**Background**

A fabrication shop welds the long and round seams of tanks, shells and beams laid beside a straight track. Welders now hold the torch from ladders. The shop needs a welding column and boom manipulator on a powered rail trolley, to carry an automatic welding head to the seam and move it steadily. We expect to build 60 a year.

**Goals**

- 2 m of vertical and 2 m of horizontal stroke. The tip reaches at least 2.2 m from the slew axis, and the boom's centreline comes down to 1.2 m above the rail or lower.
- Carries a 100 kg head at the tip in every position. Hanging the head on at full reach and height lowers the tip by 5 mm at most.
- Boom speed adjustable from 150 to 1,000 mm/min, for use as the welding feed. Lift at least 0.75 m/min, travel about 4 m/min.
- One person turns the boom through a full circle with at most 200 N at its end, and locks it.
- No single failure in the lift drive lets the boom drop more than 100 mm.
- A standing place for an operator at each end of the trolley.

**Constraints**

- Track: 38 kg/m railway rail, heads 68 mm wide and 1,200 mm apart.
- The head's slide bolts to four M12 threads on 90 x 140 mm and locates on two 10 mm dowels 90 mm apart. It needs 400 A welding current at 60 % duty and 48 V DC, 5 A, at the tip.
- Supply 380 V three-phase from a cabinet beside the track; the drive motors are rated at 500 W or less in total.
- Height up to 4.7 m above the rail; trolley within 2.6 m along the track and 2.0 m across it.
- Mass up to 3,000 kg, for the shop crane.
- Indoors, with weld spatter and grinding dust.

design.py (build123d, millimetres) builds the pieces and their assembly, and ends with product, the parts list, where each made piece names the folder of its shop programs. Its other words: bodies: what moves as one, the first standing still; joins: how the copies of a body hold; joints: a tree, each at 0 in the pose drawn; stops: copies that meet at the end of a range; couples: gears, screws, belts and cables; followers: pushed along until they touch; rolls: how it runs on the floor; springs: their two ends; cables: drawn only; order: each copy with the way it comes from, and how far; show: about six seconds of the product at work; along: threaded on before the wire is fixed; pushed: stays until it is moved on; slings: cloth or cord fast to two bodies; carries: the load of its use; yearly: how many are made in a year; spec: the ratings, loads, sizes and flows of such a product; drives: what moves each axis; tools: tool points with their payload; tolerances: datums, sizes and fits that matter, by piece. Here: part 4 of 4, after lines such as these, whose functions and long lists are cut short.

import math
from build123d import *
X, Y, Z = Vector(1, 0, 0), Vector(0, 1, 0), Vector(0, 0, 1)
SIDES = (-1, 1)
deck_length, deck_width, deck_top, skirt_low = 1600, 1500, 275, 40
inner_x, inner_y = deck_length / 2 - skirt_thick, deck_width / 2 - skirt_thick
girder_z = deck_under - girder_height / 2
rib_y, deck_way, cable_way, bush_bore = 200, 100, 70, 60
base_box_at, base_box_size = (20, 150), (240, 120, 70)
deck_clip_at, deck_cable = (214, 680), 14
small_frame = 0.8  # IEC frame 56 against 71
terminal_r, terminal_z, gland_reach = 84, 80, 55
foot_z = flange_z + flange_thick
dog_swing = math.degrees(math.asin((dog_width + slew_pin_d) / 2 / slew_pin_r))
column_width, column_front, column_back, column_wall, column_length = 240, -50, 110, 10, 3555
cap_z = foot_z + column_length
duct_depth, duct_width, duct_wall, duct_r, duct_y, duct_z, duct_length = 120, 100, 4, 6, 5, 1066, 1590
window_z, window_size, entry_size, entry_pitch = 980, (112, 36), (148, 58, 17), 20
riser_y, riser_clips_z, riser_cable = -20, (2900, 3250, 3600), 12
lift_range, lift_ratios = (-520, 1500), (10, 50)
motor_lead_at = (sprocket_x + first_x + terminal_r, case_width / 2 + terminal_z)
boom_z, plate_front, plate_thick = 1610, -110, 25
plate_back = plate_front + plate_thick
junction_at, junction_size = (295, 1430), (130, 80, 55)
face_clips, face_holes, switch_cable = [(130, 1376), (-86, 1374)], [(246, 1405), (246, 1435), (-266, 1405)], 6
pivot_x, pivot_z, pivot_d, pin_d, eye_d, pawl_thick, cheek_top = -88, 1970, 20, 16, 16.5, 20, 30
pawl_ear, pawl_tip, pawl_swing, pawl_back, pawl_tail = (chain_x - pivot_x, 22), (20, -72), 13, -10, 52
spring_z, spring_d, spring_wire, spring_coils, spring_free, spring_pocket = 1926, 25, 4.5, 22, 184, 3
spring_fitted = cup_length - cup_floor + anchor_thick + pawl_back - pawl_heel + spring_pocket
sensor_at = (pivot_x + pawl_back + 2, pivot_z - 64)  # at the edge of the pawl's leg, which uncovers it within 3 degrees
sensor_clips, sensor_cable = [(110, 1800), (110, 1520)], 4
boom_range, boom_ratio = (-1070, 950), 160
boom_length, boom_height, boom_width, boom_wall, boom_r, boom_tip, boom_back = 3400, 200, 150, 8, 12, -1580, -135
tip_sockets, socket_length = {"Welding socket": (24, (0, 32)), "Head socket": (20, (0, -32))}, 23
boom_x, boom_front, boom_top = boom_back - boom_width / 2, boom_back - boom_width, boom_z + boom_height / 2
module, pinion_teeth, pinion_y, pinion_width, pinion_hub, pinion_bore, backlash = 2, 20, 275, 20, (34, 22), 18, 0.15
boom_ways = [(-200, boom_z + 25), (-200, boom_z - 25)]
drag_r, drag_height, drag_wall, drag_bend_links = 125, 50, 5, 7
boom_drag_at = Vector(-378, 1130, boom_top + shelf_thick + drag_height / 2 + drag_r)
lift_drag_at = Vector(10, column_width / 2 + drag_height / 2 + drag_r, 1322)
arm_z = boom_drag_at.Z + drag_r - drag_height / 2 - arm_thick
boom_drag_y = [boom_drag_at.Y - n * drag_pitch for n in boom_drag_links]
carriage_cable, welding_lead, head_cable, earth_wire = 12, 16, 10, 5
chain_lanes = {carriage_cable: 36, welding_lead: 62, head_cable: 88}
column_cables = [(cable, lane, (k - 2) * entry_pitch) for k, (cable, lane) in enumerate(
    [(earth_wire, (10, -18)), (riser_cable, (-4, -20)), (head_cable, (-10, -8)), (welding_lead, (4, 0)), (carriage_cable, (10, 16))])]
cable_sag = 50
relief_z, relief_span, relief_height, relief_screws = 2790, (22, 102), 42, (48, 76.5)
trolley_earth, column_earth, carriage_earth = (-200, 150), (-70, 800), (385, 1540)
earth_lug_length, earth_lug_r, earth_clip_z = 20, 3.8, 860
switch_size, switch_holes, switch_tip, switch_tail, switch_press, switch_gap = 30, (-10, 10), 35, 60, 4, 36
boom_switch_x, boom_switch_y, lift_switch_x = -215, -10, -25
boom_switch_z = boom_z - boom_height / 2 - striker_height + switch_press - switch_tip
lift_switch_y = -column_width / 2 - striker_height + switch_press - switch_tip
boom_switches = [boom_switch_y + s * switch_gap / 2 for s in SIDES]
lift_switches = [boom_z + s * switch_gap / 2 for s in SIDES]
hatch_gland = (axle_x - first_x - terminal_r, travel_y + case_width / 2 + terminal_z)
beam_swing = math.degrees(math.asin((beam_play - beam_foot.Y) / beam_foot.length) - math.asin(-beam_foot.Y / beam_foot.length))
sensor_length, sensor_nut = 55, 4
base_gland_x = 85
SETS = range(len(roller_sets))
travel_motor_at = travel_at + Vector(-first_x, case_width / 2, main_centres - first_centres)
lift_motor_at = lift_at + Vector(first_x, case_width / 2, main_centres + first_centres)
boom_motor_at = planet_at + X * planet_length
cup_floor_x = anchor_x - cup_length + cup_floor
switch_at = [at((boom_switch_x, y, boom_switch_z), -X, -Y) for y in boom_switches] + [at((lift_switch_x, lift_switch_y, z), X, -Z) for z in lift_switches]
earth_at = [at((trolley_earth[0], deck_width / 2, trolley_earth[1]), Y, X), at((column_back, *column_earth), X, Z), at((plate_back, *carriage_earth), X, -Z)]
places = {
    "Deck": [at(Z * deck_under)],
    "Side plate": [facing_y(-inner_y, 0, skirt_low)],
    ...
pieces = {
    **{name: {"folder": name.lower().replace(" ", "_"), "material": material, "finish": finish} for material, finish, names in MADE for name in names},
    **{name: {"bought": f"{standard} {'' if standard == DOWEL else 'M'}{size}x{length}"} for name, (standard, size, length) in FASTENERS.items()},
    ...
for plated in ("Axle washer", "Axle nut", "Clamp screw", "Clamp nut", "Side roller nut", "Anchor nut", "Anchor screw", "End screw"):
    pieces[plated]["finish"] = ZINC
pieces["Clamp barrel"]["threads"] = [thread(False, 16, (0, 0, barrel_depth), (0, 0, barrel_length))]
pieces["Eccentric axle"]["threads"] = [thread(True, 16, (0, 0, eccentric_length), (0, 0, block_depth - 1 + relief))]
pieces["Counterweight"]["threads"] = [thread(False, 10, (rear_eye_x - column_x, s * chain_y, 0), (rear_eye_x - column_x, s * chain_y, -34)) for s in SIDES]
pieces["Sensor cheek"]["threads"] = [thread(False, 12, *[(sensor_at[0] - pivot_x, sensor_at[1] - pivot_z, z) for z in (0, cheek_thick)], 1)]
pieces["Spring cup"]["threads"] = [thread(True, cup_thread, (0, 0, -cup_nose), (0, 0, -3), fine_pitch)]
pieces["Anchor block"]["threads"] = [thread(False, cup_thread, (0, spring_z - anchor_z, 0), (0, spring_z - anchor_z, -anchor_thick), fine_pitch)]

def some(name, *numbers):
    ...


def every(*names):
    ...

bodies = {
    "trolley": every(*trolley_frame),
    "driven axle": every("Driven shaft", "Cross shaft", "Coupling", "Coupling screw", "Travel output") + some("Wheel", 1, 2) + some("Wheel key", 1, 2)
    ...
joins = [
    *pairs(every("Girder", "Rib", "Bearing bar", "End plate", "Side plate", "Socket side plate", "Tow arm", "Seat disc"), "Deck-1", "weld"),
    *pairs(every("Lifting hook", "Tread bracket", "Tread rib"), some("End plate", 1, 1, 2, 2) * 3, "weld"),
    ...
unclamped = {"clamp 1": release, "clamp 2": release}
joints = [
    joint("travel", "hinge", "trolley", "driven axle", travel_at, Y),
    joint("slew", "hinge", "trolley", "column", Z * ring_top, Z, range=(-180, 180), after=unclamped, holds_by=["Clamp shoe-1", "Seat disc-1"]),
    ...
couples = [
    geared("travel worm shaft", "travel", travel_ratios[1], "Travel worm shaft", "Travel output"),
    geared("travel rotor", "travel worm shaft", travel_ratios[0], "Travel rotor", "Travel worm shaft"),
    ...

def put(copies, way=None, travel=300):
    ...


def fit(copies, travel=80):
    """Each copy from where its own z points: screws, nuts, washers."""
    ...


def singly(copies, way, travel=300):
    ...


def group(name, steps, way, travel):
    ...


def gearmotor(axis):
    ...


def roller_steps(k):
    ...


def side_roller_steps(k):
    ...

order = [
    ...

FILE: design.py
    *group("column", [
        put(every("Foot flange")), put(every("Column front"), -X), put(every("Column stop side", "Column chain side"), X), put(every("Guard plate"), X), put(every("Column back"), X),
        *singly(every("Column rail", "Ladder"), -X, 150), put(every("Cable duct"), X), *singly(every("Foot gusset"), Z, 100), put(every("Clamp barrel", "Cap"), Z, 100),
        put(some("Cap gusset", 1, 2), -X, 150), put(some("Cap gusset", 3, 4), X, 150), put(every("Slew pin"), -Z, 100), put(every("Clamp shoe") + ["Cable bush-4"], -Z, 100)], Z, 200),
    *singly(every("Flange screw"), Z, 80), *fit(every("Clamp screw"), 100), *fit(every("Clamp nut", "Cap grommet") + ["Hole plug-5"], 80),
    *group("counterweight", [put(every("Counterweight")), *fit(every("Guide pad", "Weight buffer"), 30), *fit(every("Pad screw"), 40),
                             *[step for k in (3, 4) for step in group(f"rear anchor {k}", [put([f"Chain anchor-{k}"]), put([f"Anchor nut-{k + 2}"], -Z, 60)], Z, 60)]], Z, 1400),
    *group("lift drive", [
        put(gearmotor("Lift")), put(every("Drive plate"), -Z, 50), *fit(every("Lift gearbox screw", "Breather")),
        *group("lift shaft", [put(every("Lift shaft")), put(some("Gearbox key", 2) + some("Hub key", 5, 6), -X, 30)], -Y, 300),
        *fit(every("Sprocket"), 100), *fit(every("End washer"), 30), *fit(every("End screw"), 40)], Z, 100),
    *singly(every("Drive plate screw"), -Z, 50),
    *group("carriage", [
        put(every("Carriage plate")), put(some("Roller block", 1, 2, 3, 4), -X, 100), put(some("Roller block", 5, 6, 7, 8) + every("Switch stand", "Arm brace"), X, 100),
        put(every("Stop lug"), X, 100), put(every("Cable arm"), Z, 100), put(every("Arm end"), Z, 100), put(every("Chain hanger"), -Z, 100),
        *[step for k in SETS for step in roller_steps(k)],
        *fit(every("Axle washer"), 40), *fit(every("Axle nut")[:8], 40), *fit(every("Axle nut")[8:], 40), *fit(some("Hole plug", 1, 2, 3, 4) + every("Face grommet"), 30),
        *group("fall arrest", [
            put(every("Anchor block")), put(every("Cheek", "Sensor cheek"), X, 100),
            *group("pawl", [
                put(every("Pawl")), put(every("Hanger link"), Z, 60), put(some("Link pin", 1), -Y, 60), put(some("Link clip", 1), Z, 20),
                put(every("Balance beam"), Z, 60), put(some("Link pin", 2), -X, 60), put(some("Link clip", 2), Z, 20),
                put(some("Anchor nut", 1, 2), Z, 30), put(some("Chain anchor", 1, 2), Z, 80), *fit(some("Anchor nut", 3, 4), 30)], X, 100),
            put(every("Pawl spacer"), X, 60), put(every("Pivot pin"), -Y, 130), *fit(every("Pivot washer"), 30), put(every("Pivot clip"), Z, 30),
            put(every("Pawl spring"), -X, 130), *fit(every("Spring cup", "Pawl sensor"), 130), *fit(every("Sensor nut"), 30)], -X, 100),  # the cup is started in a vice
        put(every("Anchor dowel"), -X, 80), *fit(every("Anchor screw")),
        put(every("Switch bracket"), -X, 150), *fit(every("Bracket screw"), 130),
        *fit(every("Junction box", "Sensor clip")), *fit(every("Junction box screw") + some("Clip screw", 7, 8))], -X, 400),
    *[step for k in SETS[4:] for step in side_roller_steps(k)],
    *[put([f"Limit switch-{k + 1}", f"Switch plunger-{k + 1}"], place.z_axis.direction, 60) for k, place in enumerate(switch_at)], *fit(every("Switch screw", "Switch bolt"), 50),
    {"put": every("Switch nut"), "path": [X * 20, Z * -200]},
    {"put": every("Roller chain 12A"), "in_place": "threaded"},  # each end is shut with a connecting link
    *fit(every("Lift stop") + some("Striker", 3, 4)), *fit(every("Lift stop screw") + some("Striker screw", 5, 6, 7, 8)),
    *group("boom", [
        put(every("Boom tube")), *singly(some("Boom rail", 1, 2), -Z, 50), *singly(some("Boom rail", 3, 4) + every("Shelf"), Z, 50), put(every("Tip plate"), -Y, 50), put(every("Tail plate"), Y, 50),
        put(every("Hood"), -X), put(every("Hood end"), -X), put(every("Rack"), X, 50), *fit(every("Rack screw", "Rack dowel"))], Y, 2200),
    *[step for k in SETS[:4] for step in side_roller_steps(k)],
    *fit(every("Boom stop") + some("Striker", 1, 2)), *fit(every("Boom stop screw") + some("Striker screw", 1, 2, 3, 4)),
    *group("boom drive", [put(gearmotor("Boom")), put(every("Adjusting plate"), -X, 100), *fit(every("Boom gearbox screw")), put(every("Pinion key"), Z, 20),
                          put(every("Pinion"), -X, 60), *fit(every("Pinion screw"), 20)], X, 400),
    *fit(every("Adjusting washer"), 30), *fit(every("Adjusting screw"), 50),
    {"put": every("Drag chain of the boom", "Drag chain of the lift"), "in_place": "threaded"},  # they are laid in straight and folded
    *fit(every("Shelf screw", "Drag chain screw"), 100), *fit(every("Drag chain nut"), 20),
    {"put": every("Lead grommet", "Head grommet"), "path": [X * -12, Y * 150]},
    *group("sockets", [put(every("Socket plate")), *fit(every(*tip_sockets), 40)], X, 60), *fit(every("Socket plate screw"), 40),
    *fit(every("Deck clip", "Riser clip", "Face clip", "Earth clip", "Cable clamp", "Entry frame", "Earth lug"), 30),
    *fit(some("Clip screw", 1, 2, 3, 4, 5, 6, 9) + every("Cable clamp screw", "Entry frame screw", "Earth screw"), 60),
]


# ---------------------------------------------------------------- electrics

# The cabinet stands beside the track and is left out; its leads plug into the socket box. It holds:
#   380 V three-phase, 10 A: fused door isolator, phase relay, main contactor, a breaker for each motor
#   24 V AC, 4 A: 100 VA transformer, for the contactors' coils only; relays switch them
#   24 V DC, 2 A: power supply, for the relays, the pendant, the switches, the pawl's sensor and the inverters' inputs
#   Travel motor 0.25 kW, 0.8 A: 0.4 kW vector inverter, its torque limit at the motor's rating, which is 150 N m at the axle or 1.5 kN;
#     its spring brake is fed separately, through a contactor of its own; deck cable, 7 x 1.5 mm2, screened
#   Lift motor 0.18 kW, 0.7 A (3 A starting), and its spring brake: reversing contactor; riser cable, 7 x 1.5 mm2.
#     At full load it gives the gearbox's 380 N m, which is 5 kN; there a motor load monitor stops the lift
#   Boom motor 0.06 kW, 0.25 A: 0.1 kW vector inverter, its torque limit at a third of the motor's rating, which is 20 N m at the pinion or 1 kN;
#     carriage cable, 14 x 0.75 mm2, with motor cores and signal cores in screens of their own; junction box, boom motor cable
#   Four limit switches, 24 V DC: each drops the relay or the inverter's input of its direction; carriage cable, junction box, switch cables
#   The pawl's sensor, 24 V DC PNP, holds the catch relay in. That relay stays out until it is reset by key, and then only raising is allowed;
#     so the short throw of the pawl when one chain breaks also stops the lift
#   Welding current, 400 A at 60 %, from the welding source: orange lead, 70 mm2
#   48 V DC, 5 A: 240 W power supply, for the head's slides and wire feed; head cable
#   The stop buttons on cabinet and pendant lie in series with the main contactor's coil: either one cuts all three drives and lets both brakes close.
#   Travel runs only while its button is held; its end switches and buffers belong to the track.
# Earth comes with the 46-pole socket, which has 34 poles in use. Trolley, column and carriage each have an earth screw on bare metal;
# each motor has its own core, and the head cable's core earths the boom through its socket's shell.
# There are no encoders. The five cables in the column are torsion cables (360 degrees a metre): the 835 mm from the bend under the deck
# to the entry frame take up the turn of the column, and the sag under the deck their shortening.
# Each cable is one line without its cores, plugs and ties

def cable(diameter, finish, **legs):
    """Corners by the body that carries them; a fourth number is the radius of that bend."""
    corners = [(body, Vector(corner[:3]), corner[3] if len(corner) > 3 else 3.3 * diameter) for body, leg in legs.items() for corner in leg]
    ways = [(b[1] - a[1]).normalized() for a, b in zip(corners, corners[1:])]
    through = [[*corners[0][:2], ways[0]]]
    for (body, corner, radius), before, after in zip(corners[1:], ways, ways[1:]):
        lead = radius * math.tan(math.radians(before.get_angle(after)) / 2)
        for point, way in ((corner - before * lead, before), (corner + after * lead, after)):
            if (point - through[-1][1]).length > 1:
                through.append([body, point, way])
    return {"d": diameter, "finish": finish, "through": through + [[*corners[-1][:2], ways[-1]]]}


def to_the_window(number):
    """From the socket box through the bushes, up the slew axis and into the entry frame."""
    _, (x, y), entry_y = column_cables[number]
    run = [(x, along, girder_z + y - sag) for along, sag in ((deck_width / 2, 0), (inner_y - 80, 0), ((inner_y + rib_y) / 2, cable_sag), (rib_y + 80, 0), (y, 0))]
    return run, [(x, y, foot_z + 100), (x, entry_y, window_z - 200), (x, entry_y, window_z)]


def up_the_column(number, duct_x):
    """On up the duct."""
    trolley, column = to_the_window(number)
    return trolley, column + [(duct_x, column[-1][1], z) for z in (window_z, duct_z + duct_length + 50)]


def to_the_carriage(diameter, number, duct_x, arch_z, outward):
    """On over the duct's top, through the cable clamp and the hanging drag chain."""
    trolley, column = up_the_column(number, duct_x)
    radius, low = drag_r + outward, lift_drag_at.Z - drag_r - outward
    x, held, near, far = chain_lanes[diameter], lift_drag_at.Y - drag_r, lift_drag_at.Y - radius, lift_drag_at.Y + radius
    column += [(duct_x, held, column[-1][2] + 130), (duct_x, held, arch_z), (x, held, arch_z), (x, held, relief_z - 50), (x, near, relief_z - 130), (x, near, low, radius)]
    return trolley, column, [(x, far, low, radius)]


def to_the_tip(diameter, finish, way, chain_x, socket):
    """On along the cable arm, through the boom's drag chain and the hood, and inside the boom; its last bend lets the socket plate come out."""
    trolley, column, carriage = to_the_carriage(diameter, *way)
    (x, y, *_), (hole_y, z), bend = carriage[0], boom_ways[socket], 50
    high, low, back = boom_drag_at.Z + drag_r, boom_drag_at.Z - drag_r, boom_drag_at.Y + drag_r
    end, bow_x = (places[list(tip_sockets)[socket]][0] * Pos(0, 0, -socket_length)).position, boom_front + 30
    return cable(diameter, finish, trolley=trolley, column=column, carriage=[*carriage, (x, y, high, bend), (chain_x, y, high, bend), (chain_x, boom_drag_y[1], high)],
                 boom=[(chain_x, back, high, drag_r), (chain_x, back, low, drag_r), (chain_x, hole_y, low, bend), (chain_x, hole_y, z, bend), (boom_x, hole_y, z),
                       (bow_x, end.Y, end.Z), tuple(end)])


RUBBER, ORANGE, PVC, EARTH = "black rubber", "orange rubber", "grey plastic", "#8fb52e plastic"
hole_run, face_run, deck_run, riser_run = plate_front - 22, plate_front - switch_cable / 2 - 1.3, deck_top + deck_cable / 2 + 1.3, column_back + riser_cable / 2 + 1.3
junction_top, junction_x = junction_at[1] + junction_size[1] / 2, plate_back + 40
lift_gland, boom_gland = (lift_switch_x + switch_size / 2, lift_switch_y - switch_tail), (boom_switch_x - switch_size / 2, boom_switch_z - switch_tail)
riser, feeder, earth = up_the_column(1, 170), to_the_carriage(carriage_cable, 4, 215, 3010, 0), to_the_window(0)
box_gland = (base_box_at[0] + base_gland_x, deck_width / 2 + base_box_size[2] / 2)
beside, jumper = switch_cable / 2 + 0.2, switch_gap / 2
sensor_run, sensor_y = plate_back + sensor_cable / 2 + 1.3, sensor_clips[0][0]


def to_the_lug(number):
    return [tuple((earth_at[number] * Pos(earth_lug_length + lead, 0, earth_lug_r)).position) for lead in (20, 0)]


cables = [
    cable(deck_cable, RUBBER, trolley=[(*box_gland, base_box_at[1] + base_box_size[1] / 2 + 20), (*box_gland, 330), (deck_clip_at[0], 735, deck_run), (deck_clip_at[0], 560, deck_run),
                                       (250, 450, deck_run), (275, 390, 360), (*hatch_gland, 360), (*hatch_gland, travel_motor_at.Z + gland_reach)]),
    cable(riser_cable, RUBBER, trolley=riser[0], column=[*riser[1], (riser_run, riser_y, riser_clips_z[0] - 60), (riser_run, riser_y, riser_clips_z[-1] + 60), (*motor_lead_at, cap_z - 100),
                                                         (*motor_lead_at, lift_motor_at.Z - gland_reach)]),

    cable(carriage_cable, RUBBER, trolley=feeder[0], column=feeder[1],
          carriage=[*feeder[2], (*feeder[2][0][:2], arm_z - 15), (junction_x, junction_at[0] + 50, arm_z - 15), (junction_x, junction_at[0] + 50, junction_top)]),
    to_the_tip(welding_lead, ORANGE, (3, 195, 2985, 10), -335, 0),
    to_the_tip(head_cable, RUBBER, (2, 175, 2960, -5), -360, 1),
    cable(10, RUBBER, carriage=[(junction_x, pinion_y, junction_top), *[(x, pinion_y, boom_z - small_frame * terminal_r) for x in (junction_x, boom_motor_at.X + small_frame * (terminal_z - gland_reach))]]),
    cable(switch_cable, PVC, carriage=[(plate_back, *face_holes[0]), (hole_run, *face_holes[0]), (face_run, face_clips[0][0] + 30, face_clips[0][1]), (face_run, face_clips[1][0] - 30, face_clips[1][1]),
                                       (hole_run, *face_holes[2]), (lift_gland[0] - beside, *face_holes[2]), (lift_gland[0] - beside, face_holes[2][0], lift_switches[0]),
                                       (lift_gland[0] - beside, lift_gland[1], lift_switches[0])]),
    cable(switch_cable, PVC, carriage=[(lift_gland[0] + beside, lift_gland[1] - out, z, jumper) for out, z in zip((0, 22, 22, 0), sorted(lift_switches * 2))]),
    cable(switch_cable, RUBBER, carriage=[(plate_back, *face_holes[1]), (hole_run, *face_holes[1]), (hole_run, 60, boom_gland[1] - 40), (boom_gland[0] - beside, boom_switches[1], boom_gland[1] - 40),
                                          (boom_gland[0] - beside, boom_switches[1], boom_gland[1])]),
    cable(switch_cable, RUBBER, carriage=[(boom_gland[0] + beside, y, boom_gland[1] - out, jumper) for out, y in zip((0, 22, 22, 0), sorted(boom_switches * 2))]),
    cable(sensor_cable, RUBBER, carriage=[(sensor_at[0], pawl_thick / 2 + 2 + sensor_length, sensor_at[1]), (sensor_at[0], 90, sensor_at[1]), (sensor_run, sensor_y, sensor_at[1]),
                                          (sensor_run, sensor_y, junction_top - 15), (plate_back + 13, 190, junction_top - 15), (plate_back + 13, junction_at[0] - junction_size[0] / 2, junction_top - 15)]),
    cable(earth_wire, EARTH, trolley=[*[(base_box_at[0] - base_box_size[0] / 2 - out, deck_width / 2 + 20, trolley_earth[1]) for out in (0, 30)], *to_the_lug(0)]),
    cable(earth_wire, EARTH, trolley=earth[0], column=[*earth[1], *[(column_back + 40, earth[1][-1][1], window_z - drop) for drop in (0, 50)],
                                                       (column_back + earth_lug_r, column_earth[0], earth_clip_z + 30), to_the_lug(1)[-1]]),
    cable(earth_wire, EARTH, carriage=[*[(plate_back + 15, y, junction_top - 30) for y in (junction_at[0] + junction_size[0] / 2, carriage_earth[0])],
                                       (plate_back + 15, carriage_earth[0], junction_top + 5), *to_the_lug(2)]),
]

product = {
    "name": "Welding column and boom on a rail trolley",
    "yearly": 60,
    "pieces": pieces,
    "bodies": bodies,
    "joins": joins,
    "joints": joints,
    "couples": couples,
    "stops": [
        *[{"joint": "stop ring", "at": -s * dog_swing, "between": ["Stop ring-1", f"Peg buffer-{k + 1}"]} for k, s in enumerate(SIDES)],
        *[{"joint": "lift", "at": end, "between": [f"Stop lug-{k + 1}", f"Lift stop-{k + 1}"]} for k, end in enumerate(lift_range)],
        *[{"joint": "boom", "at": end, "between": [f"Boom stop-{k + 1}", f"Side roller angle-{k + 1}"]} for k, end in enumerate(boom_range)],
        *[{"joint": "pawl", "at": end, "between": ["Pawl-1", "Anchor block-1"]} for end in (0, pawl_swing)],
        *[{"joint": "balance beam", "at": s * beam_swing, "between": ["Balance beam-1", f"{name}-1"]} for s, name in zip(SIDES, ("Sensor cheek", "Cheek"))],
    ],
    "followers": [{"joint": "stop ring", "between": ["Stop ring-1", "Slew pin-1"], "pushed": True},
                  *[{"joint": f"plunger {k}", "between": [f"Switch plunger-{k}", f"Striker-{k}"], "toward": 1} for k in (1, 2, 3, 4)]],
    "springs": [{"copy": "Pawl spring-1", "from": ["carriage", (cup_floor_x, 0, spring_z)], "to": ["pawl", (cup_floor_x + spring_fitted, 0, spring_z)]}],
    # The steel lift chains lie on the column's sprockets and are pinned to the balance beam and the counterweight; each drag chain is screwed to two bodies.
    "slings": [*[[chain, "column", "balance beam"] for chain in every("Roller chain 12A")],
               ["Drag chain of the boom-1", "carriage", "boom"], ["Drag chain of the lift-1", "column", "carriage"]],
    "rolls": {"along": X, "wheels": [["travel", "Wheel-1"], ["travel", "Wheel-2"], ["idle wheel 1", "Wheel-3"], ["idle wheel 2", "Wheel-4"]], "driven_by": "travel"},
    "drives": [
        {"joint": "travel", "by": ["Travel motor-1", "Travel rotor-1"], "rated": 150, "peak": 150, "speed": 38, "brake": True},
        {"joint": "lift", "by": ["Lift motor-1", "Lift rotor-1"], "rated": 5000, "peak": 7500, "speed": 14.3, "brake": True},
        {"joint": "boom", "by": ["Boom motor-1", "Boom rotor-1"], "rated": 1000, "peak": 1000, "speed": 18.3},
    ],
    "tools": [{"on": "Tip plate-1", "at": (boom_x, boom_tip, boom_z), "payload_kg": 100}],
    "carries": [{"on": ["Tip plate-1"], "newtons": 981}],
    # These pairs are screwed together, and their dowel holes are then drilled and reamed through both
    "tolerances": {"together": [["Side roller angle", "Roller block"], ["Anchor block", "Carriage plate"], ["Rack", "Boom tube"]]},
    "cables": cables,
    "order": order,
    "show": [
        {"move": unclamped, "seconds": 0.3},
        {"move": {"travel": 240, "slew": 60}, "seconds": 1.4},
        {"move": {"clamp 1": 0, "clamp 2": 0, "lift": 1100, "boom": -300}, "seconds": 1.4},
        {"move": {"boom": 900}, "seconds": 1.8, "steady": True},
        {"move": {**unclamped, "lift": 0, "boom": 0}, "seconds": 1.2},
        {"move": {"travel": 0, "slew": 0}, "seconds": 1},
    ],
    "spec": {"grams": 2650000, "size": [None, boom_length, 4200], "volts": 380, "watts": 500},
}
